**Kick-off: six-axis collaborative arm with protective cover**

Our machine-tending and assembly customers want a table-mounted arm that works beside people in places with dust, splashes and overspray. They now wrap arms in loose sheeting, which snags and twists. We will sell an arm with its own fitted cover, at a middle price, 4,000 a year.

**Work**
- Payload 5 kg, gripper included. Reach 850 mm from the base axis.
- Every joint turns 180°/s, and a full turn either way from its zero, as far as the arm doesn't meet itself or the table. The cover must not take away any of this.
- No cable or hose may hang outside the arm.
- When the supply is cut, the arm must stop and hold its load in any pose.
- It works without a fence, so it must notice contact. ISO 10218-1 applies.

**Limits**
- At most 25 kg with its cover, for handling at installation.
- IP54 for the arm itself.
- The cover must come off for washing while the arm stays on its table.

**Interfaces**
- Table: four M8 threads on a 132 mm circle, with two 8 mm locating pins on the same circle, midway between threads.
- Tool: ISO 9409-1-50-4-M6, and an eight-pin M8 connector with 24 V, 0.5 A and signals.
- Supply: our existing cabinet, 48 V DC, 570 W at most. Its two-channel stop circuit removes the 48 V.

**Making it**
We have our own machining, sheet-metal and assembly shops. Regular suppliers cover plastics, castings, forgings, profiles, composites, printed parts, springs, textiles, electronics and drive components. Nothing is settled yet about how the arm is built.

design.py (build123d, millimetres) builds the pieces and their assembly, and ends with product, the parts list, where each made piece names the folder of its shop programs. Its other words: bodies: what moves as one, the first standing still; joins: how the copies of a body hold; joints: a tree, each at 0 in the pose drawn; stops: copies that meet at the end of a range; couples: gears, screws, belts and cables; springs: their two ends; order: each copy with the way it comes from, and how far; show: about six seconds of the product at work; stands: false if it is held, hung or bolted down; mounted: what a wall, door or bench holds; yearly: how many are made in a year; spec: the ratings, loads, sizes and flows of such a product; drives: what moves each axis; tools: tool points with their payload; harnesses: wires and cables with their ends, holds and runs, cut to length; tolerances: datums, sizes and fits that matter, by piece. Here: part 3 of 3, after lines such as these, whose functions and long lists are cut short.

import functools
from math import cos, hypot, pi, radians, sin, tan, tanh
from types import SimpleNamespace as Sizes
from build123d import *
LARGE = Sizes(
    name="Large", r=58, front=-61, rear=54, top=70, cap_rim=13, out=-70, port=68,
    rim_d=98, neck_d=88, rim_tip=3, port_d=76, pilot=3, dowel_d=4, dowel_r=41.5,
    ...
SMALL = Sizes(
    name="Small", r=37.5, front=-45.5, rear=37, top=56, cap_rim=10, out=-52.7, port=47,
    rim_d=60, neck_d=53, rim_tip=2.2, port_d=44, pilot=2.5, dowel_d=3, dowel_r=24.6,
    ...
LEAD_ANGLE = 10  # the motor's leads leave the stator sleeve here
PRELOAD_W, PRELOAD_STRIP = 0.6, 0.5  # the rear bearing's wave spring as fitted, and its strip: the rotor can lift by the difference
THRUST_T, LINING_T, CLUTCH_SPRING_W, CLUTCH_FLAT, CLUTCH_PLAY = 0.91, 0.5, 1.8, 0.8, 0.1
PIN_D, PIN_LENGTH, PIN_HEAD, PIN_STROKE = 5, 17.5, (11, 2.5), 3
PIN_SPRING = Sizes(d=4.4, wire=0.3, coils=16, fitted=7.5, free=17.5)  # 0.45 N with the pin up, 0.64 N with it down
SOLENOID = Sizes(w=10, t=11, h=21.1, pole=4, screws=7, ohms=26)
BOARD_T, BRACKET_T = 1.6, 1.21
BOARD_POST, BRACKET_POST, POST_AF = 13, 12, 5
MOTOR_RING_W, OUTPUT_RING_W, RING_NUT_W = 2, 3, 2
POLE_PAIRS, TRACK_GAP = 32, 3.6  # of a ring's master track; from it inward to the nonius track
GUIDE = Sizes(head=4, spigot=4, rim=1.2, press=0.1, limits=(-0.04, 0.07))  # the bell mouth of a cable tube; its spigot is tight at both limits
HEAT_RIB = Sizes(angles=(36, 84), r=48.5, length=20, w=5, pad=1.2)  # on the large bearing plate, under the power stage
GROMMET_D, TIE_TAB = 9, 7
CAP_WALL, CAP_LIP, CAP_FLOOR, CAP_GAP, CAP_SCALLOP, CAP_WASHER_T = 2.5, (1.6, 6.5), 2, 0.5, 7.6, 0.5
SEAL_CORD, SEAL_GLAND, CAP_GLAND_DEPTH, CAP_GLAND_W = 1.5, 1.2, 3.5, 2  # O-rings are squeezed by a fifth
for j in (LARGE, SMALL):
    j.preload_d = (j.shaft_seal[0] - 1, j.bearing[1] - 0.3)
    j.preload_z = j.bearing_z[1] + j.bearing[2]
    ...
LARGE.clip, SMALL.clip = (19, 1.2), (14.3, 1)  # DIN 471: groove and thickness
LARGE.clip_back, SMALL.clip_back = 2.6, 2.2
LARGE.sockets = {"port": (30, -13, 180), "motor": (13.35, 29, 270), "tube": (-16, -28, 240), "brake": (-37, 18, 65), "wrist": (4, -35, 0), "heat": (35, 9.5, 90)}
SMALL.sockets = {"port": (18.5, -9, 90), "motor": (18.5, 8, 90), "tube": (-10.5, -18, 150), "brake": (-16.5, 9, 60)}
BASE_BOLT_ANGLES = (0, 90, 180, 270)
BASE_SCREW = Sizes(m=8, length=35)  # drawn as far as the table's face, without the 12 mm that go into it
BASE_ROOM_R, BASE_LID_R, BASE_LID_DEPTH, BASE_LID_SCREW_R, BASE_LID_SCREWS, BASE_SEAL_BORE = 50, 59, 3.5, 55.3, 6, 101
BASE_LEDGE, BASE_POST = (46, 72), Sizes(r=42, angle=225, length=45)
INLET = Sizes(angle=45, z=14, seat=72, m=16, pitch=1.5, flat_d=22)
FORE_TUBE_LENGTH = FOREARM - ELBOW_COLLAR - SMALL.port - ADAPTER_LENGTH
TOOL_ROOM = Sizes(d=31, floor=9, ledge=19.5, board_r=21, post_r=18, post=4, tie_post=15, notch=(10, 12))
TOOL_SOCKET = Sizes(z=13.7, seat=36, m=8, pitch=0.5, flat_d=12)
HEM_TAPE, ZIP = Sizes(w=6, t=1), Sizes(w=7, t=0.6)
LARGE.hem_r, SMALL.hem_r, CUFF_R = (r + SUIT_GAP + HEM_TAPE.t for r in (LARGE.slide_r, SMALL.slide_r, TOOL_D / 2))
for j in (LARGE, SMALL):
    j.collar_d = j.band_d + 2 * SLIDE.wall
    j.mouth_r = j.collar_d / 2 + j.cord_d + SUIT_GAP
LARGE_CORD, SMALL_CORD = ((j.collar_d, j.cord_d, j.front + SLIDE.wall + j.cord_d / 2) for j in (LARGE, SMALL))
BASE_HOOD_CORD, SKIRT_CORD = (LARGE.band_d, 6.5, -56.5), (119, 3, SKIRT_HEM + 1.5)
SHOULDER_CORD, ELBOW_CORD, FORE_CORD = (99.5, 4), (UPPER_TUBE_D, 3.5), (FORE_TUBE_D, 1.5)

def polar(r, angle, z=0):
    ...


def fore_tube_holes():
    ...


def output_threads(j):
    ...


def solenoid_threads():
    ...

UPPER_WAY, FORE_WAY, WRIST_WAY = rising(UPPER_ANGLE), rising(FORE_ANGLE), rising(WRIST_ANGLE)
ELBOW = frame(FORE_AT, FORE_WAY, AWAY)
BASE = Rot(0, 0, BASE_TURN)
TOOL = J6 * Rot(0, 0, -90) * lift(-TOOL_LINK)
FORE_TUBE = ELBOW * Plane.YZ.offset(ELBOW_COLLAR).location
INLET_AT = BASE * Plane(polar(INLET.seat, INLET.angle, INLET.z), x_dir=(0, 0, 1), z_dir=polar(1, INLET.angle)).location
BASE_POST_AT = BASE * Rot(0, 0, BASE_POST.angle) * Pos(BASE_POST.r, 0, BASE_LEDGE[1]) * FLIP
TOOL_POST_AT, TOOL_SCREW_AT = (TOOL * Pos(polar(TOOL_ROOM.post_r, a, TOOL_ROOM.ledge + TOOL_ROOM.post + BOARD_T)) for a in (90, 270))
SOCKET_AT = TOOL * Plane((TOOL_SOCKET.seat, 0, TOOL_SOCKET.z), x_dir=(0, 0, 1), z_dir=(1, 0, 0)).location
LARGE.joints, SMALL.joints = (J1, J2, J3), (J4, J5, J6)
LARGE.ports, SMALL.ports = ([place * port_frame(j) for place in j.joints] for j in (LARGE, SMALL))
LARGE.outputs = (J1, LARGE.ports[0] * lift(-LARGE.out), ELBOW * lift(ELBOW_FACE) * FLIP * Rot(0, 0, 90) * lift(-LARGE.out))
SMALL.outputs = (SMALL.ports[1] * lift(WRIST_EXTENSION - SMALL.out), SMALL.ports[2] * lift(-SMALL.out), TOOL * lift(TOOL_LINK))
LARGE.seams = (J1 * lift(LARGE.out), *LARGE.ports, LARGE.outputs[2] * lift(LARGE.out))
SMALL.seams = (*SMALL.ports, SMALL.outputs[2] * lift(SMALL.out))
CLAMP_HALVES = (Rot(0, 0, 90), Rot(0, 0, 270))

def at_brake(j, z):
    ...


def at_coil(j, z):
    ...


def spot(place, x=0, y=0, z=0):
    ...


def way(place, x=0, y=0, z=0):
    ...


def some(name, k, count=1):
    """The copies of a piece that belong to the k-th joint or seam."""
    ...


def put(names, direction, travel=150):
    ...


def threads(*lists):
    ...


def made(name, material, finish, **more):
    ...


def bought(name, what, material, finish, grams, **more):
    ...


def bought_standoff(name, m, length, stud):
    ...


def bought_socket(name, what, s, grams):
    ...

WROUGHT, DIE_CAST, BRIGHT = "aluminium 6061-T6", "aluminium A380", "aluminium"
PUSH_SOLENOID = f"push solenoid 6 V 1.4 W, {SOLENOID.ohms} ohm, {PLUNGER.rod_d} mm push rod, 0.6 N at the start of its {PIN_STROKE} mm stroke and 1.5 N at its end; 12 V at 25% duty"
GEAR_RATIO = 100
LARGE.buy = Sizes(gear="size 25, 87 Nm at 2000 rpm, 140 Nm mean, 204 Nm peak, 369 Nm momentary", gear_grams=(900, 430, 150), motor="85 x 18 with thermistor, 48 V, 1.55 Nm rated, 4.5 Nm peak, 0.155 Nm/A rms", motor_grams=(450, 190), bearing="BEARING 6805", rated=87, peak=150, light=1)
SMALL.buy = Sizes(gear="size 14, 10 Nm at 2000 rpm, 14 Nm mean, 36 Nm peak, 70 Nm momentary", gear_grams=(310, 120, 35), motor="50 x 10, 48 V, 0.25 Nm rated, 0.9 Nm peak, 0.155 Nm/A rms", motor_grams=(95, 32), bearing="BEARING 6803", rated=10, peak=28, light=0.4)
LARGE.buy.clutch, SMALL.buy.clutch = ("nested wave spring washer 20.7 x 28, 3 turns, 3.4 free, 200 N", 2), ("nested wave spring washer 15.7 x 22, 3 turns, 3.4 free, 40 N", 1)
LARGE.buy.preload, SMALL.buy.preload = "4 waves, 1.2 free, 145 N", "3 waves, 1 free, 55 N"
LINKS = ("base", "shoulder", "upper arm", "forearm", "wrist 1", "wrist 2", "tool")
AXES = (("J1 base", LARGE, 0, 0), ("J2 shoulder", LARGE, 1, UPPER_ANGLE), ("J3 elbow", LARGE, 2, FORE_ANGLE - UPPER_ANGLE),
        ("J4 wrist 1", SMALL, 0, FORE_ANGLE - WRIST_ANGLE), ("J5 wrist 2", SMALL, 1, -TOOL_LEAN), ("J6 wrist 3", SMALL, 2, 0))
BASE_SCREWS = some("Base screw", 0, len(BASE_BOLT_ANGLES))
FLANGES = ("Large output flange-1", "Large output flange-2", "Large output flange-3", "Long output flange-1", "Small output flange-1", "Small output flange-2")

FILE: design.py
# Screws and standoffs go in with threadlocker, which also seals the forearm tube's; it has cured before the caps go on.
# The cap screws go in dry, as PC-ABS needs: they have a nylon patch, and are seated with 0.15 Nm over its drag
pieces = {
    **made("Base", WROUGHT, BRIGHT), **made("Base lid", "aluminium 5052-H32", BRIGHT), **made("Upper arm tube", WROUGHT, BRIGHT), **made("Elbow", DIE_CAST, "grey paint"),
    **made("Forearm tube", WROUGHT, BRIGHT), **made("Wrist adapter", WROUGHT, BRIGHT), **made("Long output flange", WROUGHT, BRIGHT), **made("Tool flange", WROUGHT, BRIGHT),
    **made("Cuff ring", "acetal (POM)", "#e4e4e6 plastic"), **made("Tool board", "FR4", "green"), **made("Brake pin", "bolt steel 23MnB4", "blackened steel"), **made("Brake spring", "stainless steel 304", "stainless steel"),
    **bought("Base screw", f"button head screw M{BASE_SCREW.m} x {BASE_SCREW.length}, 10.9", "steel", "steel", 15), "Lid screw": {"bought": "ISO7380 M3x6"}, "Tube screw": {"bought": "ISO10642 M3x8"},
    "Tool board screw": {"bought": "ISO4762 M2x4"}, "Solenoid screw": {"bought": "ISO4762 M2x4"}, "Cap screw": {"bought": "ISO4762 M3x6"},
    "Cap washer": {"bought": "NYLON M3"}, "Lid seal": {"bought": f"ORING {BASE_SEAL_BORE}x{SEAL_CORD}"},
    **bought_socket("Arm inlet", "M16 panel plug, 6 pins, 63 V 7 A a pin, IP67", INLET, 28), **bought_socket("Tool socket", "M8 panel plug, 8 pins, 30 V 1.5 A, IP67", TOOL_SOCKET, 5),
    **bought_standoff("Tool board standoff", 2, TOOL_ROOM.post, 4), **bought_standoff("Board standoff", 3, BOARD_POST, 8), **bought_standoff("Bracket standoff", 3, BRACKET_POST, 6),
    **bought_standoff("Base tie post", 3, BASE_POST.length, 6), **bought_standoff("Tool tie post", 2, TOOL_ROOM.tie_post, 4),
    **bought("Heat pad", f"self-adhesive thermal pad {HEAT_RIB.length} x {HEAT_RIB.w} x 1.5, 5 W/mK", "silicone", "grey rubber", 0.4),
    **bought("Solenoid", PUSH_SOLENOID, "steel", "zinc steel", 9, threads=threads(solenoid_threads())), **bought("Solenoid plunger", PUSH_SOLENOID, "steel", "steel", 0.7),
}

for j in (LARGE, SMALL):
    n, b, (m, fine) = j.name, j.buy, j.tube_thread
    magnets = f"two-track magnet ring, {POLE_PAIRS} and {POLE_PAIRS - 1} pairs of {j.poles} mm poles, {j.encoder_d}"
    gear, motor = f"strain wave reducer {GEAR_RATIO}:1 with crossed roller bearing, hollow, {b.gear}", f"frameless brushless motor {b.motor}, 3000 rpm"
    coiled = (f"coiled spring pin ISO 8748 {j.dowel_d} x {2 * j.dowel_d}, heavy duty", "spring steel", "blackened steel", round(0.58 * b.light, 2))
    pieces |= {
        **made(f"{n} housing", DIE_CAST, "grey paint"), **made(f"{n} cap", "PC-ABS", "#8fb8d8 plastic"), **made(f"{n} output flange", WROUGHT, BRIGHT),
        **made(f"{n} cable tube", WROUGHT, BRIGHT, threads=[{"male": True, "d": m, "pitch": fine, "from": [0, 0, j.tube_top], "to": [0, 0, j.ring_z + OUTPUT_RING_W / 2]}]),
        **made(f"{n} clamp half", DIE_CAST, BRIGHT), **made(f"{n} rotor shaft", "stainless steel 420", "stainless steel"), **made(f"{n} bearing plate", DIE_CAST, BRIGHT),
        **made(f"{n} thrust washer", "spring steel", "blackened steel"), **made(f"{n} wire guide", "acetal (POM)", "white plastic"), **made(f"{n} slide ring", "HDPE", "#3c62a0 plastic", flexible=True),
        **made(f"{n} brake star", "spring steel", "blackened steel"), **made(f"{n} cable bracket", "galvanised steel DX51D", "zinc steel"), **made(f"{n} drive board", "FR4", "green"),
        **bought(f"{n} circular spline", gear, "steel", "steel", b.gear_grams[0]), **bought(f"{n} flexspline", gear, "steel", "steel", b.gear_grams[1], threads=threads(output_threads(j))),
        **bought(f"{n} wave generator", gear, "steel", "steel", b.gear_grams[2]),
        **bought(f"{n} stator", motor, "steel", "copper", b.motor_grams[0]), **bought(f"{n} rotor", motor, "steel", "nickel", b.motor_grams[1]),
        f"{n} bearing inner ring": {"bought": b.bearing}, f"{n} bearing outer ring": {"bought": b.bearing},
        f"{n} gear screw": {"bought": f"ISO4762 M{j.gear_m}x{j.gear_screw}"}, f"{n} flange screw": {"bought": f"ISO4762 M{j.out_m}x{j.out_screw}"}, f"{n} clamp screw": {"bought": f"ISO4762 M{j.clamp_m}x{j.clamp_screw}"},
        # Each piece is reamed by itself. Coiled pins, 0.12 to 0.3 over size when free, give where two holes are out of line and leave no play
        **bought(f"{n} dowel", *coiled), **bought(f"{n} flange dowel", *coiled), f"{n} cap seal": {"bought": f"ORING {j.cap_seal}x{SEAL_CORD}"},
        **bought(f"{n} brake lining", f"friction washer {j.star_seat_d + 0.5} x {j.clutch_d} x {LINING_T}, resin-bonded, dry, friction 0.35", "phenolic laminate", "brown", round(0.3 * b.light, 2)),
        **bought(f"{n} motor ring shim", f"shim washer {j.ring_seat_d} x {j.ring_seat_d + 4}, selected from 0.1 to 1.1 in steps of 0.1", "steel", "steel", 0.5),
        **bought(f"{n} output ring shim", f"shim washer {m} x {m + 4}, selected from 0.2 to 1.8 in steps of 0.1", "steel", "steel", 0.6),
        **bought(f"{n} output seal", f"rotary lip seal {j.neck_d} x {j.seal_d} x {j.seal_w}", "rubber NBR", "black rubber", 9 * b.light),
        **bought(f"{n} shaft seal", f"rotary lip seal {j.bearing[0]} x {j.shaft_seal[0]} x {j.shaft_seal[1]}", "rubber NBR", "black rubber", 2 * b.light),
        **bought(f"{n} nose seal", "rotary lip seal {} x {} x {}".format(*j.nose_seal), "rubber NBR", "black rubber", 2 * b.light),
        **bought(f"{n} preload washer", f"wave spring washer for a {j.bearing[1]} mm bearing, strip {PRELOAD_STRIP}, {b.preload} at {PRELOAD_W}", "spring steel", "blackened steel", b.light, flexible=True),
        **bought(f"{n} preload shim", "shim washer {} x {:g}, selected from 0.1 to 0.9 in steps of 0.1".format(*j.preload_d), "steel", "steel", b.light),
        **bought(f"{n} brake washer", b.clutch[0], "spring steel", "blackened steel", b.clutch[1], flexible=True),
        **bought(f"{n} circlip", f"circlip DIN 471 {j.star_seat_d} x {j.clip[1]}", "spring steel", "blackened steel", round(1.3 * b.light, 2), flexible=True),
        **bought(f"{n} motor encoder ring", f"{magnets} x {j.ring_seat_d} on a hub", "steel", "dark grey", 7), **bought(f"{n} output encoder ring", f"{magnets} x {m} on a hub", "steel", "dark grey", 9),
        **bought(f"{n} ring nut", f"panel nut M{m} x {fine}", "brass", "nickel", 1.5 * b.light, threads=[{"male": False, "d": m, "pitch": fine, "from": [0, 0, 0], "to": [0, 0, RING_NUT_W]}]),
        **bought(f"{n} grommet", f"strain relief grommet {j.grip} x {GROMMET_D}", "rubber", "black rubber", 0.3), **bought_standoff(f"{n} cap standoff", 3, j.cap_post, 6),
    }

bodies = {link: [] for link in LINKS}
bodies["base"] += BASE_SCREWS
bodies["upper arm"] += ["Upper arm tube-1"]
bodies["forearm"] += ["Elbow-1", "Forearm tube-1", "Wrist adapter-1", *some("Tube screw", 0, 8)]
bodies["tool"] += ["Tool flange-1", "Cuff ring-1", "Tool board-1", "Tool socket-1", *some("Tool board standoff", 0, 2), "Tool board screw-1", "Tool tie post-1"]
joins = [["Forearm tube-1", "Elbow-1", "glue"], ["Forearm tube-1", "Wrist adapter-1", "glue"], ["Cuff ring-1", "Tool flange-1", "snap"]]
joins += [[c, "Base-1", "rests"] for c in BASE_SCREWS]  # their heads lie on the pockets' floors
joints, inner_joints, couples, drives, brake_drives, stops, springs, modules, closing = [], [], [], [], [], [], [], [], []
for a, (axis, j, k, stands_at) in enumerate(AXES):
    place, flange, own = j.joints[k], FLANGES[a], a < 2
    case, output, spin, brake = LINKS[a + own], LINKS[a + 1 - own], f"{axis} rotor", f"{axis} brake pin"
    one, many = (lambda name: f"{j.name} {name}-{k + 1}"), (lambda name, count: some(f"{j.name} {name}", k, count))
    inner, outer, pin, spring, solenoid, plunger = many("bearing inner ring", 2), many("bearing outer ring", 2), *(f"{name}-{a + 1}" for name in ("Brake pin", "Brake spring", "Solenoid", "Solenoid plunger"))
    thrust, linings = many("thrust washer", 3), many("brake lining", 2)
    rear, front, pads = way(place, z=1), way(place, z=-1), some("Heat pad", k, len(HEAT_RIB.angles)) if j is LARGE else []
    bodies[case] += [*map(one, ("housing", "cap", "cap seal", "circular spline", "output seal", "shaft seal", "preload washer", "preload shim", "stator", "bearing plate", "drive board", "cable bracket", "grommet")),
                     *outer, *pads, *many("gear screw", j.gear_n), *many("cap standoff", 3), spring, solenoid, *some("Solenoid screw", a, 2), *(c for name in ("Board standoff", "Bracket standoff", "Cap washer", "Cap screw") for c in some(name, a, 3))]
    bodies[output] += [flange, *map(one, ("flexspline", "nose seal", "cable tube", "wire guide", "output ring shim", "output encoder ring", "ring nut")), *many("flange screw", j.out_n), *many("flange dowel", 4)]
    bodies[spin] = [*map(one, ("rotor shaft", "rotor", "wave generator", "brake washer", "circlip", "motor ring shim", "motor encoder ring")), *inner, *thrust, *linings]
    # The plunger only bears on the pin's head, and the spring keeps the two together
    bodies[brake], bodies[f"{axis} brake star"] = [pin, plunger], [one("brake star")]
    joins += [[one("stator"), one("housing"), "glue"], [one("rotor"), one("rotor shaft"), "glue"], [one("motor encoder ring"), one("rotor shaft"), "glue"], *([c, washer, "glue"] for c, washer in zip(linings, thrust[1:])),
              [one("cable tube"), flange, "press"], [one("wire guide"), flange, "press"], [one("wave generator"), one("rotor shaft"), "press"], *([ring, one("rotor shaft"), "press"] for ring in inner),
              [one("output seal"), one("housing"), "press"], [one("shaft seal"), one("housing"), "press"], [one("nose seal"), one("flexspline"), "press"], *([pad, one("bearing plate"), "glue"] for pad in pads)]
    joints.append({"name": axis, "type": "hinge", "on": LINKS[a], "moves": LINKS[a + 1], "at": spot(place, z=j.gear[1]), "axis": rear, "range": [-360 - stands_at, 360 - stands_at]})
    inner_joints += [{"name": spin, "type": "hinge", "on": case, "moves": spin, "at": spot(place), "axis": rear},
                     # The star slips between its linings when the braked arm is forced
                     {"name": f"{axis} brake slip", "type": "hinge", "on": spin, "moves": f"{axis} brake star", "at": spot(place, z=j.star_z), "axis": rear, "holds_by": [linings[0], one("brake star")]},
                     {"name": brake, "type": "slide", "on": case, "moves": brake, "at": spot(place * at_brake(j, j.plate[0])), "axis": rear, "range": [0, PIN_STROKE]}]
    couples.append({"follows": spin, "drive": axis, "ratio": GEAR_RATIO if own else -GEAR_RATIO, "between": [one("wave generator"), one("circular spline" if own else "flexspline")], "unit": True})
    drives.append({"joint": axis, "by": [one("stator"), one("rotor")], "rated": j.buy.rated, "peak": j.buy.peak, "speed": 180, "brake": True})
    # Drawn with power on: the solenoid holds the pin down. Without power the spring lifts its head between the star's teeth.
    brake_drives.append({"joint": brake, "by": [solenoid, plunger], "rated": 0.6, "peak": 1.5, "speed": 100})
    stops += [{"joint": brake, "at": 0, "between": [pin, one("bearing plate")]}, {"joint": brake, "at": PIN_STROKE, "between": [pin, solenoid]}]
    springs.append({"copy": spring, "from": [case, spot(place * at_brake(j, j.plate[1] - PIN_LENGTH - PIN_SPRING.fitted))], "to": [brake, spot(place * at_brake(j, j.plate[1] - PIN_LENGTH))]})
    modules.append([
        {"group": spin, "steps": [{"put": [one("rotor shaft")]}, put(one("rotor"), rear), put([inner[1], outer[1]], rear), put([inner[0], outer[0]], front)]},
        # The tube goes into the flange warm; the guide follows once that has cooled
        {"group": f"{axis} output", "steps": [{"put": [flange]}, put(one("cable tube"), rear), put(one("wire guide"), front)]},
        {"group": f"{axis} lower pad", "steps": [{"put": [thrust[1]]}, put(linings[0], rear, 20)]},
        {"group": f"{axis} upper pad", "steps": [{"put": [thrust[2]]}, put(linings[1], front, 20)]},
        {"group": f"{axis} bracket", "steps": [{"put": [one("cable bracket")]}, put(one("grommet"), rear), put([solenoid, plunger], front), put(some("Solenoid screw", a, 2), rear)]},
        {"group": f"{axis} gear", "steps": [{"put": [one("circular spline"), one("flexspline")]}, put(one("nose seal"), rear)]},
        {"group": axis, "steps": [
            {"put": [one("housing")]}, *(put(c, rear) for c in (one("shaft seal"), one("stator"), f"@{spin}")),
            # The rear bearing's height over the deck and the depth of the plate's seat give the shim behind the wave spring
            *(put(c, rear) for c in (*map(one, ("preload washer", "preload shim", "bearing plate")), some("Board standoff", a, 3))),
            # The bare cam is pressed on by its hub while the shaft's star shoulder stands on an anvil; the greased gear then slides over it.
            # The spring dowels are pushed into the gear, and the flange's screws draw it down on them
            *(put(c, front) for c in (one("wave generator"), f"@{axis} gear", many("gear screw", j.gear_n), one("output seal"), many("flange dowel", 4), f"@{axis} output", many("flange screw", j.out_n))),
            *(put(c, rear) for c in (spring, pin, thrust[0], one("brake washer"), f"@{axis} lower pad", one("brake star"), f"@{axis} upper pad", one("circlip"))),
            # A depth gauge across the board's standoffs reads the shaft's shoulder. With the lower reader's measured height, that gives the shim for 0.4 +-0.1 of air
            *(put(c, rear) for c in (one("motor ring shim"), one("motor encoder ring"), *pads, one("drive board"), some("Bracket standoff", a, 3))),
            # The tube's shoulder is read likewise from the top of the upper readers, and a feeler gauge checks that gap
            *(put(c, rear) for c in (*map(one, ("output ring shim", "output encoder ring", "ring nut")), f"@{axis} bracket", many("cap standoff", 3)))]}])
    closing += [put(c, rear, 60) for c in (one("cap seal"), one("cap"), some("Cap washer", a, 3), some("Cap screw", a, 3))]


def connect(j, k, link, there, comes, rim, side):
    """The steps at a seam: dowels into the rim that is there, the next unit pushed home on them from that side of the seam, then the clamp."""
    seam, halves, screws, dowels = j.seams[k], *(some(f"{j.name} {name}", k, 2) for name in ("clamp half", "clamp screw", "dowel"))
    bodies[link] += [*halves, *screws, *dowels]
    joins.extend([half, held, "clamp"] for half in halves for held in (there, rim))
    return [put(dowels, way(seam, z=side), 20), put(comes, way(seam, z=side), 40),
            *({"put": [c], "path": [way(seam * half, y=j.rim_d / 2 + 3), way(seam * half, x=150)]} for c, half in zip(halves, CLAMP_HALVES)),
            *({"put": [c], "path": [way(seam * half, y=j.clamp_screw + 8), way(seam * half, x=80)]} for c, half in zip(screws, CLAMP_HALVES))]


order = [
    *(group for module in modules for group in module),
    {"group": "forearm", "steps": [{"put": ["Elbow-1"]}, put("Forearm tube-1", list(FORE_WAY), 40), put("Wrist adapter-1", list(FORE_WAY), 40),
                                   *(put(f"Tube screw-{n + 1}", way(FORE_TUBE, *-h.along), 20) for n, h in enumerate(fore_tube_holes()))]},
    {"group": "tool", "steps": [{"put": ["Tool flange-1"]}, put("Tool socket-1", way(TOOL, x=1), 20),
                                *(put(c, way(TOOL, z=1), 50) for c in ("Cuff ring-1", some("Tool board standoff", 0, 2), "Tool board-1", "Tool board screw-1", "Tool tie post-1"))]},
    {"group": "upper arm", "steps": [{"put": ["@J2 shoulder"]}, *connect(LARGE, 2, "upper arm", "Large housing-2", "Upper arm tube-1", "Upper arm tube-1", 1)]},
    {"put": ["Base-1"]}, put("Arm inlet-1", way(INLET_AT, z=1), 30), put("Base tie post-1", [0, 0, -1], 80),
    *connect(LARGE, 0, "base", "Base-1", "@J1 base", FLANGES[0], 1),
    *(put(c, [0, 0, -1], 20) for c in ("Lid seal-1", "Base lid-1", some("Lid screw", 0, BASE_LID_SCREWS))),
    *connect(LARGE, 1, "shoulder", "Large housing-1", "@upper arm", FLANGES[1], 1),
    *connect(LARGE, 3, "upper arm", "Upper arm tube-1", "@J3 elbow", "Large housing-3", -1),
    *connect(LARGE, 4, "forearm", FLANGES[2], "@forearm", "Elbow-1", -1),
    *connect(SMALL, 0, "forearm", "Wrist adapter-1", "@J4 wrist 1", "Small housing-1", -1),
    *connect(SMALL, 1, "wrist 1", FLANGES[3], "@J5 wrist 2", "Small housing-2", -1),
    *connect(SMALL, 2, "wrist 2", FLANGES[4], "@J6 wrist 3", "Small housing-3", -1),
    *connect(SMALL, 3, "tool", FLANGES[5], "@tool", "Tool flange-1", -1),
    *closing,
    *({"put": [c], "path": [[0, 0, BASE_SCREW.length], way(BASE, *polar(60, angle))]} for c, angle in zip(BASE_SCREWS, BASE_BOLT_ANGLES)),
]

# The suit comes in six sewn sections, one for each link. Each is opened flat, wrapped round its link and zipped, the skirt first; it comes off alone for service.
# The zips of a section meet end to end; under the elbow they are staggered, and the gather between them is closed by its cord alone.
# Each piece: its link, what it lies over, the cord that draws it tight there, what else is sewn into it, and the piece that it is sewn to.
SUIT = (("Skirt", "base", "Base-1", "Skirt cord-1", [], None),
        ("Shoulder hood", "upper arm", "Large slide ring-1", "Large hem cord-1", ["Shoulder cord-1"], None),
        ("Upper sleeve", "upper arm", "Upper arm tube-1", "Elbow cord-1", [], "Shoulder hood-1"),
        ("Elbow hood", "upper arm", "Large slide ring-2", "Large hem cord-2", [], "Upper sleeve-1"),
        ("Base hood", "shoulder", "Large housing-1", "Base hood cord-1", ["Large hem elastic-1", "Large hem elastic-2"], None),
        ("Forearm hood", "forearm", "Forearm tube-1", "Forearm cord-1", ["Large hem elastic-3"], None),
        ("Forearm sleeve", "forearm", None, None, ["Forearm cord-2"], "Forearm hood-1"),
        ("First wrist hood", "forearm", "Small slide ring-1", "Small hem cord-1", [], "Forearm sleeve-1"),
        ("Second wrist hood", "wrist 1", "Small slide ring-2", "Small hem cord-2", ["Small hem elastic-1"], None),
        ("Third wrist hood", "wrist 2", "Small slide ring-3", "Small hem cord-3", ["Small hem elastic-2", "Cuff elastic-1"], None))
SUIT_BLUE = "#3c62a0 fabric"
for name, (bore, thick, *_) in (("Large hem", LARGE_CORD), ("Base hood", BASE_HOOD_CORD), ("Small hem", SMALL_CORD), ("Skirt", SKIRT_CORD), ("Shoulder", SHOULDER_CORD), ("Elbow", ELBOW_CORD), ("Forearm", FORE_CORD)):
    pieces |= bought(f"{name} cord", f"elastic band, round, {thick:g} mm, loop of {0.8 * bore:.0f} mm", "rubber", "black rubber", round(0.0025 * bore * thick**2, 1))
for name, r in (("Large hem", LARGE.hem_r), ("Small hem", SMALL.hem_r), ("Cuff", CUFF_R)):
    pieces |= bought(f"{name} elastic", f"elastic band, woven, {HEM_TAPE.w} x {HEM_TAPE.t} mm, {0.9 * 2 * pi * r:.0f} mm long", "fabric", SUIT_BLUE, round(0.025 * r, 1))
# Once the clamps are tight, each slide ring is sprung open at its slit (1.5% of strain) and closed round its housing
for ring, case, link in (("Large slide ring-1", "Large housing-2", "upper arm"), ("Large slide ring-2", "Large housing-3", "upper arm"),
                         *((f"Small slide ring-{k}", f"Small housing-{k}", LINKS[k + 2]) for k in (1, 2, 3))):
    bodies[link].append(ring)
    joins.append([ring, case, "snap"])
    order.append({"put": [ring], "in_place": "opened"})
sections, draw_cords = {}, []
for name, link, over, band, sewn_in, sewn_to in SUIT:
    panel, trims = f"{name}-1", [c for c in (band, *sewn_in, f"{name} zip-1") if c]
    pieces |= made(name, "fabric", SUIT_BLUE) | bought(f"{name} zip", "open-ended nylon zip on a woven band, size 3, cut to length", "fabric", SUIT_BLUE, 1)
    bodies[link] += [panel, *trims]
    joins += [[c, panel, "sew"] for c in (*trims, sewn_to) if c] + [[band, over, "tie"]] * bool(band)
    sections.setdefault(link, []).extend([panel, *(c for c in trims if "cord" not in c)])
    draw_cords += [c for c in trims if "cord" in c]
for link, (first, *rest) in sections.items():
    order += [{"group": f"{link} suit", "steps": [{"put": [first]}, *({"put": [c], "in_place": "opened"} for c in rest)]}, {"put": [f"@{link} suit"], "in_place": "opened"}]
order += [{"put": [c], "in_place": "tied"} for c in draw_cords]

# ---------------------------------------------------------------- wiring
# +48V: PELV from the control cabinet, behind its 8 A slow fuse: 4.2 A in ordinary work, 12 A for a second. It runs from board to board; as far as the elbow on two pairs
#       of AWG22 or more, each core on a 6 A contact of its own.
#       The wrists' wires (3.3 A PTFE wire of AWG26 or more, on 3 A contacts) leave the elbow's board by J5, behind F1 (3 A slow); the tool board has its own F1 (1 A).
#       The cabinet's two-channel stop circuit and its braking clamp sit on this rail: a stop removes it, each drive brakes on its motor's own current,
#       and then its brake pin springs up.
# +12V: stepped down from +48V on each drive board, 0.3 A, and 0.65 A while a brake pulls in. The gate drivers and the brake solenoid (J4) get it as +12V_SAFE through Q8,
#       which the board's second controller U8 holds on only while position, speed, current and temperature are within their limits.
#       U1 pulses the solenoid's switch Q7 and reads its current on R9: full on to pull in, where the dip shows that the plunger has moved, then 0.18 A.
# +5V: stepped down from +12V, 0.25 A, for the three encoder readers and for +3V3 (0.08 A, for the two controllers and their RS-485 transceivers).
# +24V: made on the tool board, 0.6 A, for the tool socket; its two outputs are switched by self-protected logic-level switches.
# Each motor hangs on J3 of its own board: 9.7 A rms to hold the stretched arm (13.7 A in one phase at rest, on a 15 A plug and 21 A silicone wire) and 13.4 A rms for a second
# in the large joints, 1.1 and 2.8 A in the small ones. A large winding's thermistor hangs on J6. The encoder readers are on the board.
# Free lengths: motor leads, brake leads, from the plug to the grommet, and from the tie to the plug
LARGE.free, SMALL.free = (70, 35, 48, 36), (61, 30, 36, 28)
LARGE.phase, SMALL.phase = ("AWG16", 13.7, 3), ("AWG24", 1.6, 2.4)


def built(j, k):
    """The last piece of a joint that is built on the bench."""
    return f"{j.name} cap standoff-{3 * k + 3}"


def clamped(j, k):
    return f"{j.name} clamp screw-{2 * k + 2}"


def plug(j, k, ref):
    end = {"board": f"{j.name} drive board-{k + 1}", "ref": ref}
    # The housings beyond the cable tube and on the motor's leads go on after threading, on the joint's bench
    end |= {"fitted_in_place": True} if ref in ("J2", "J3", "J5") else {}
    return end | ({"keyed": "the two through sockets are in parallel and take either plug"} if ref in ("J1", "J2") else {})


def arch(j, k, start, socket):
    """Up from a point on the board, and over into a socket."""
    (x, y), (u, v, _), top = start, j.sockets[socket], j.board_z + BOARD_T + (16.5 if j is LARGE and socket not in ("brake", "heat") else 10)
    return [spot(j.joints[k], x, y, top), spot(j.joints[k], (x + u) / 2, (y + v) / 2, min(top + hypot(x - u, y - v) / 2 + 1, j.top - CAP_WALL - j.bundle - 1))]


def from_port(j, k, tie="tie"):
    """In at the side port, up beside the motor to the tie on the cable bracket, and over to the board."""
    x, y, _ = polar(j.gap_r, -LEAD_ANGLE)
    return [*(spot(j.joints[k], *p) for p in ((j.port - 3, y / 4, 1), (x + 3, y, j.plate[0] - 5), (x, y, j.plate[1]))), tie, j.free[3], arch(j, k, (x, 0), "port")[1]]


def down_tube(j, k, length, socket="tube"):
    """From the board's socket over to the grommet, then free through the cable tube."""
    return ["a", j.free[2] + 9 * (socket == "wrist"), arch(j, k, (0, 0), socket)[1], "grommet", length, *(spot(j.joints[k], z=z) for z in (j.tube_top - 3, j.gear[3], j.web[0] - 1))]


def in_grommet(j, k):
    return {"by": f"{j.name} grommet-{k + 1}", "at": spot(j.joints[k], z=j.bracket_z + BRACKET_T / 2), "along": way(j.joints[k], z=1)}


def tied(j, k, bundle=None):
    return {"tie": f"{j.name} cable bracket-{k + 1}", "at": spot(j.joints[k], j.tab_r + 0.6 * (bundle or j.bundle), 0, j.bracket_z + TIE_TAB - 3), "along": way(j.joints[k], z=1)}


def wire_set(pairs, power, amps, bus, rail="+48V"):
    """Power pairs that share the current, and the bus. A full turn each way falls on the 124 mm (wrists 95) from grommet to bell mouth:
    2900 degrees a metre on AWG22, which bears 2990, and 3780 on AWG26, which bears 3950. No thicker core passes a joint."""
    cores = ((rail, power, "red", amps / pairs), ("GND", power, "black", amps / pairs)) * pairs + (("BUS_A", f"{bus} twisted pair", "white", 0.05), ("BUS_B", f"{bus} twisted pair", "green", 0.05))
    return [[net, f"a.{pin}", f"b.{pin}", f"{size} PTFE flex {colour}", load] for pin, (net, size, colour, load) in enumerate(cores, 1)]


def through(name, joint, seam, run, ends, wires, tie, cover=None, **holds):
    """A wire set is threaded, plugged and held in its joint on the bench. Its far plug is passed into the next piece as that seam is closed, and is then tied and plugged in.
    These plugs are single-row, 4 and 3.8 mm thick, and pass flat between the fence and the barrel, where they have 6.9 and 5.3 mm.
    Through a joint the power wires and the bus's twisted pair lie loose, so that each turns by itself, and they are laid straight for the middle of the joint's range."""
    return {"name": name, "after": built(*joint), "ends": {"a": ends[0], "b": ends[1] | {"after": seam}}, "holds": holds | {"tie": tie | {"after": seam}},
            "runs": [{"via": run, "cover": cover} if cover else run], "wires": wires}


def tails(copy, place, pitch):
    return {"on": copy, "by": "lead", "at": spot(place, z=-8), "out": way(place, z=-1), "row": way(place, y=1), "pitch": pitch}


*out_of_shoulder, _, _, over_shoulder = from_port(LARGE, 1)
INLINE_AT = spot(INLET_AT, z=-62)
harnesses = [
    {"name": "Inlet leads", "after": "Arm inlet-1", "runs": [["a", 48, "b"]], "wires": wire_set(2, "AWG20", 7.3, "AWG22"),
     "ends": {"a": tails("Arm inlet-1", INLET_AT, 1.8), "b": {"by": "Mini-Fit 2x3", "at": INLINE_AT, "out": way(INLET_AT, z=1), "row": way(INLET_AT, y=1), "mates": "Base wires.b", "fitted_in_place": True}}},
    through("Base wires", (LARGE, 0), clamped(LARGE, 0), [*down_tube(LARGE, 0, 222), spot(BASE_POST_AT, -20, 0, 10), "tie", 50, "b"],
            (plug(LARGE, 0, "J2"), {"by": "Mini-Fit 2x3", "at": INLINE_AT, "out": way(INLET_AT, z=-1), "row": way(INLET_AT, y=1), "mates": "Inlet leads.b"}), wire_set(2, "AWG22", 7.3, "AWG22"),
            {"tie": "Base tie post-1", "at": spot(BASE_POST_AT, -POST_AF, 0, BASE_POST.length - 4), "along": [0, 0, 1]}, grommet=in_grommet(LARGE, 0)),
    through("Shoulder wires", (LARGE, 1), clamped(LARGE, 1), [*down_tube(LARGE, 1, 191), *from_port(LARGE, 0), "b"],
            (plug(LARGE, 1, "J2"), plug(LARGE, 0, "J1")), wire_set(2, "AWG22", 6, "AWG22"), tied(LARGE, 0), grommet=in_grommet(LARGE, 1)),
    through("Upper arm wires", (LARGE, 1), clamped(LARGE, 3), ["a", LARGE.free[3], over_shoulder, "first", 430, *out_of_shoulder[::-1], *from_port(LARGE, 2), "b"],
            (plug(LARGE, 1, "J1"), plug(LARGE, 2, "J1")), wire_set(2, "AWG22", 4, "AWG22"), tied(LARGE, 2), "twisted", first=tied(LARGE, 1)),
    through("Forearm wires", (LARGE, 2), clamped(SMALL, 0), [*down_tube(LARGE, 2, 580, "wrist"), spot(ELBOW, 8, 0, -14), spot(FORE_TUBE), spot(FORE_TUBE, z=FORE_TUBE_LENGTH), *from_port(SMALL, 0), "b"],
            (plug(LARGE, 2, "J5"), plug(SMALL, 0, "J1")), wire_set(1, "AWG22", 2.5, "AWG22", "+48V_WRIST>+48V"), tied(SMALL, 0, 2.8), grommet=in_grommet(LARGE, 2)),
    through("Wrist 1 wires", (SMALL, 0), clamped(SMALL, 1), [*down_tube(SMALL, 0, 177), *from_port(SMALL, 1), "b"],
            (plug(SMALL, 0, "J2"), plug(SMALL, 1, "J1")), wire_set(1, "AWG26", 1.8, "AWG26"), tied(SMALL, 1), grommet=in_grommet(SMALL, 0)),
    through("Wrist 2 wires", (SMALL, 1), clamped(SMALL, 2), [*down_tube(SMALL, 1, 151), *from_port(SMALL, 2), "b"],
            (plug(SMALL, 1, "J2"), plug(SMALL, 2, "J1")), wire_set(1, "AWG26", 1.1, "AWG26"), tied(SMALL, 2), grommet=in_grommet(SMALL, 1)),
    # The tool's wires are plugged and tied in the open flange, and go straight up the last joint's tube as the flange is put on
    {"name": "Tool wires", "after": "Tool tie post-1", "wires": wire_set(1, "AWG26", 0.4, "AWG26", "+48V>+48V_ARM"),
     "ends": {"a": plug(SMALL, 2, "J2") | {"after": clamped(SMALL, 3)}, "b": {"board": "Tool board-1", "ref": "J1"}},
     "holds": {"grommet": in_grommet(SMALL, 2) | {"after": clamped(SMALL, 3)}, "tie": {"tie": "Tool tie post-1", "at": spot(TOOL_POST_AT, 0, -3, TOOL_ROOM.tie_post - 3), "along": way(TOOL, x=1)}},
     "runs": [[*down_tube(SMALL, 2, 117), spot(TOOL, 6, 8, 40), "tie", 28, spot(TOOL, -11, 7, 41), "b"]]},
    {"name": "Tool socket leads", "after": "Tool tie post-1", "ends": {"a": {"board": "Tool board-1", "ref": "J2", "fitted_in_place": True}, "b": tails("Tool socket-1", SOCKET_AT, 0.72)},
     "runs": [["a", 50, spot(TOOL, 8, 0, 37), spot(TOOL, 13, 0, 30), spot(TOOL, 12.5, 0, 19), spot(TOOL, 19, 0, TOOL_SOCKET.z), "b"]],
     "wires": [[net, f"a.{pin}", f"b.{pin}", f"AWG30 PTFE {colour}", 0.6 if pin > 4 else 0.01] for pin, (net, colour) in enumerate(zip("AI2 AI3 DI1 DI0 +24V DO1 DO0 GND".split(), "white brown green yellow grey pink blue red".split()), 1)]},
]
for a, (axis, j, k, _) in enumerate(AXES):
    slot, coil, (x, y, _) = j.joints[k] * Rot(0, 0, LEAD_ANGLE), j.joints[k] * at_coil(j, j.bracket_z - 4), polar(j.gap_r, LEAD_ANGLE)
    to_plug = [spot(j.joints[k], x - 3, y + 6, j.board_z + 7), spot(j.joints[k], 41, 26, j.board_z + 6)] if j is LARGE else arch(j, k, (x - 1, y), "motor")
    beside = (at_coil(j, 0) * Pos(-2, SOLENOID.t / 2 + 7, 0)).position
    harnesses += [
        {"name": f"{axis} motor leads", "after": built(j, k),
         "ends": {"a": {"on": f"{j.name} stator-{k + 1}", "by": "lead", "at": spot(slot, j.heads[1] / 2, 0, j.stack[1] + j.heads[2] / 2 - 0.2), "out": way(slot, x=1), "row": way(slot, y=1), "pitch": j.phase[2]}, "b": plug(j, k, "J3")},
         "runs": [["a", j.free[0], *(spot(j.joints[k], x, y, z) for z in (j.stack[1] + 2, j.plate[1], j.board_z)), *to_plug, "b"]],
         "wires": [[net, f"a.{pin}", f"b.{pin}", f"{j.phase[0]} silicone {colour}", j.phase[1]] for pin, (net, colour) in enumerate(zip("UVW", ("blue", "yellow", "green")), 1)]},
        {"name": f"{axis} brake leads", "after": built(j, k),
         "ends": {"a": {"on": f"Solenoid-{a + 1}", "by": "lead", "at": spot(coil, -2, SOLENOID.t / 2), "out": way(coil, y=1), "row": way(coil, x=1), "pitch": 1.2}, "b": plug(j, k, "J4")},
         "runs": [["a", j.free[1], *arch(j, k, (beside.X, beside.Y), "brake"), "b"]],
         "wires": [["+12V_SAFE", "a.1", "b.1", "AWG28 PTFE red", 0.18], ["BRAKE", "a.2", "b.2", "AWG28 PTFE black", 0.18]]},
    ]
    if j is LARGE:
        harnesses.append({"name": f"{axis} thermistor leads", "after": built(j, k),
                          "ends": {"a": {"on": f"Large stator-{k + 1}", "by": "lead", "at": spot(slot, j.heads[1] / 2 - 0.5, -6.3, j.stack[1] + j.heads[2] / 2), "out": way(slot, x=1), "row": way(slot, y=1), "pitch": 0.9}, "b": plug(j, k, "J6")},
                          "runs": [["a", 66, *(spot(j.joints[k], x, y - 6, z) for z in (j.plate[1], j.board_z)), *arch(j, k, (x - 5, y - 2), "heat")[1:], "b"]],
                          "wires": [["WINDING", "a.1", "b.1", "AWG28 PTFE white", 0.01], ["GND", "a.2", "b.2", "AWG28 PTFE black", 0.01]]})

product = {
    "name": "Six-axis collaborative arm, 5 kg and 850 mm, in a protective suit",
    "yearly": 4000,
    "pieces": pieces,
    "bodies": bodies,
    "joins": joins,
    "joints": joints + inner_joints,
    "stops": stops,
    "couples": couples,
    "springs": springs,
    "drives": drives + brake_drives,
    "tools": [{"on": "Tool flange-1", "at": spot(TOOL), "payload_kg": 5}],
    "harnesses": harnesses,
    "order": order,
    "tolerances": {f"{j.name} wire guide": {"features": [{"at": [(j.tube_seat_d + GUIDE.press) / 2, 0, j.web[0] + GUIDE.spigot / 2], "size": list(GUIDE.limits)}]} for j in (LARGE, SMALL)},
    "show": [
        {"move": dict(zip((axis[0] for axis in AXES), angles)), "seconds": seconds}
        for angles, seconds in (((-25, -8, -6, -6, 8, 45), 1.2), ((0, 18, -8, 18, 8, 0), 1), ((75, 10, -22, -4, 60, -180), 1.6), ((75, 22, -10, -45, -40, 190), 2.2), ((0, 0, 0, 0, 0, 0), 1.6))
    ],
    "stands": False,
    "mounted": ["Base-1"],  # by its four screws, whose threads are in the table
    "spec": {"grams": 20900, "volts": 48, "watts": 570, "ip": 54, "mates": [["Tool flange-1", "PCD 50"], ["Base-1", "PCD 132"]]},
}
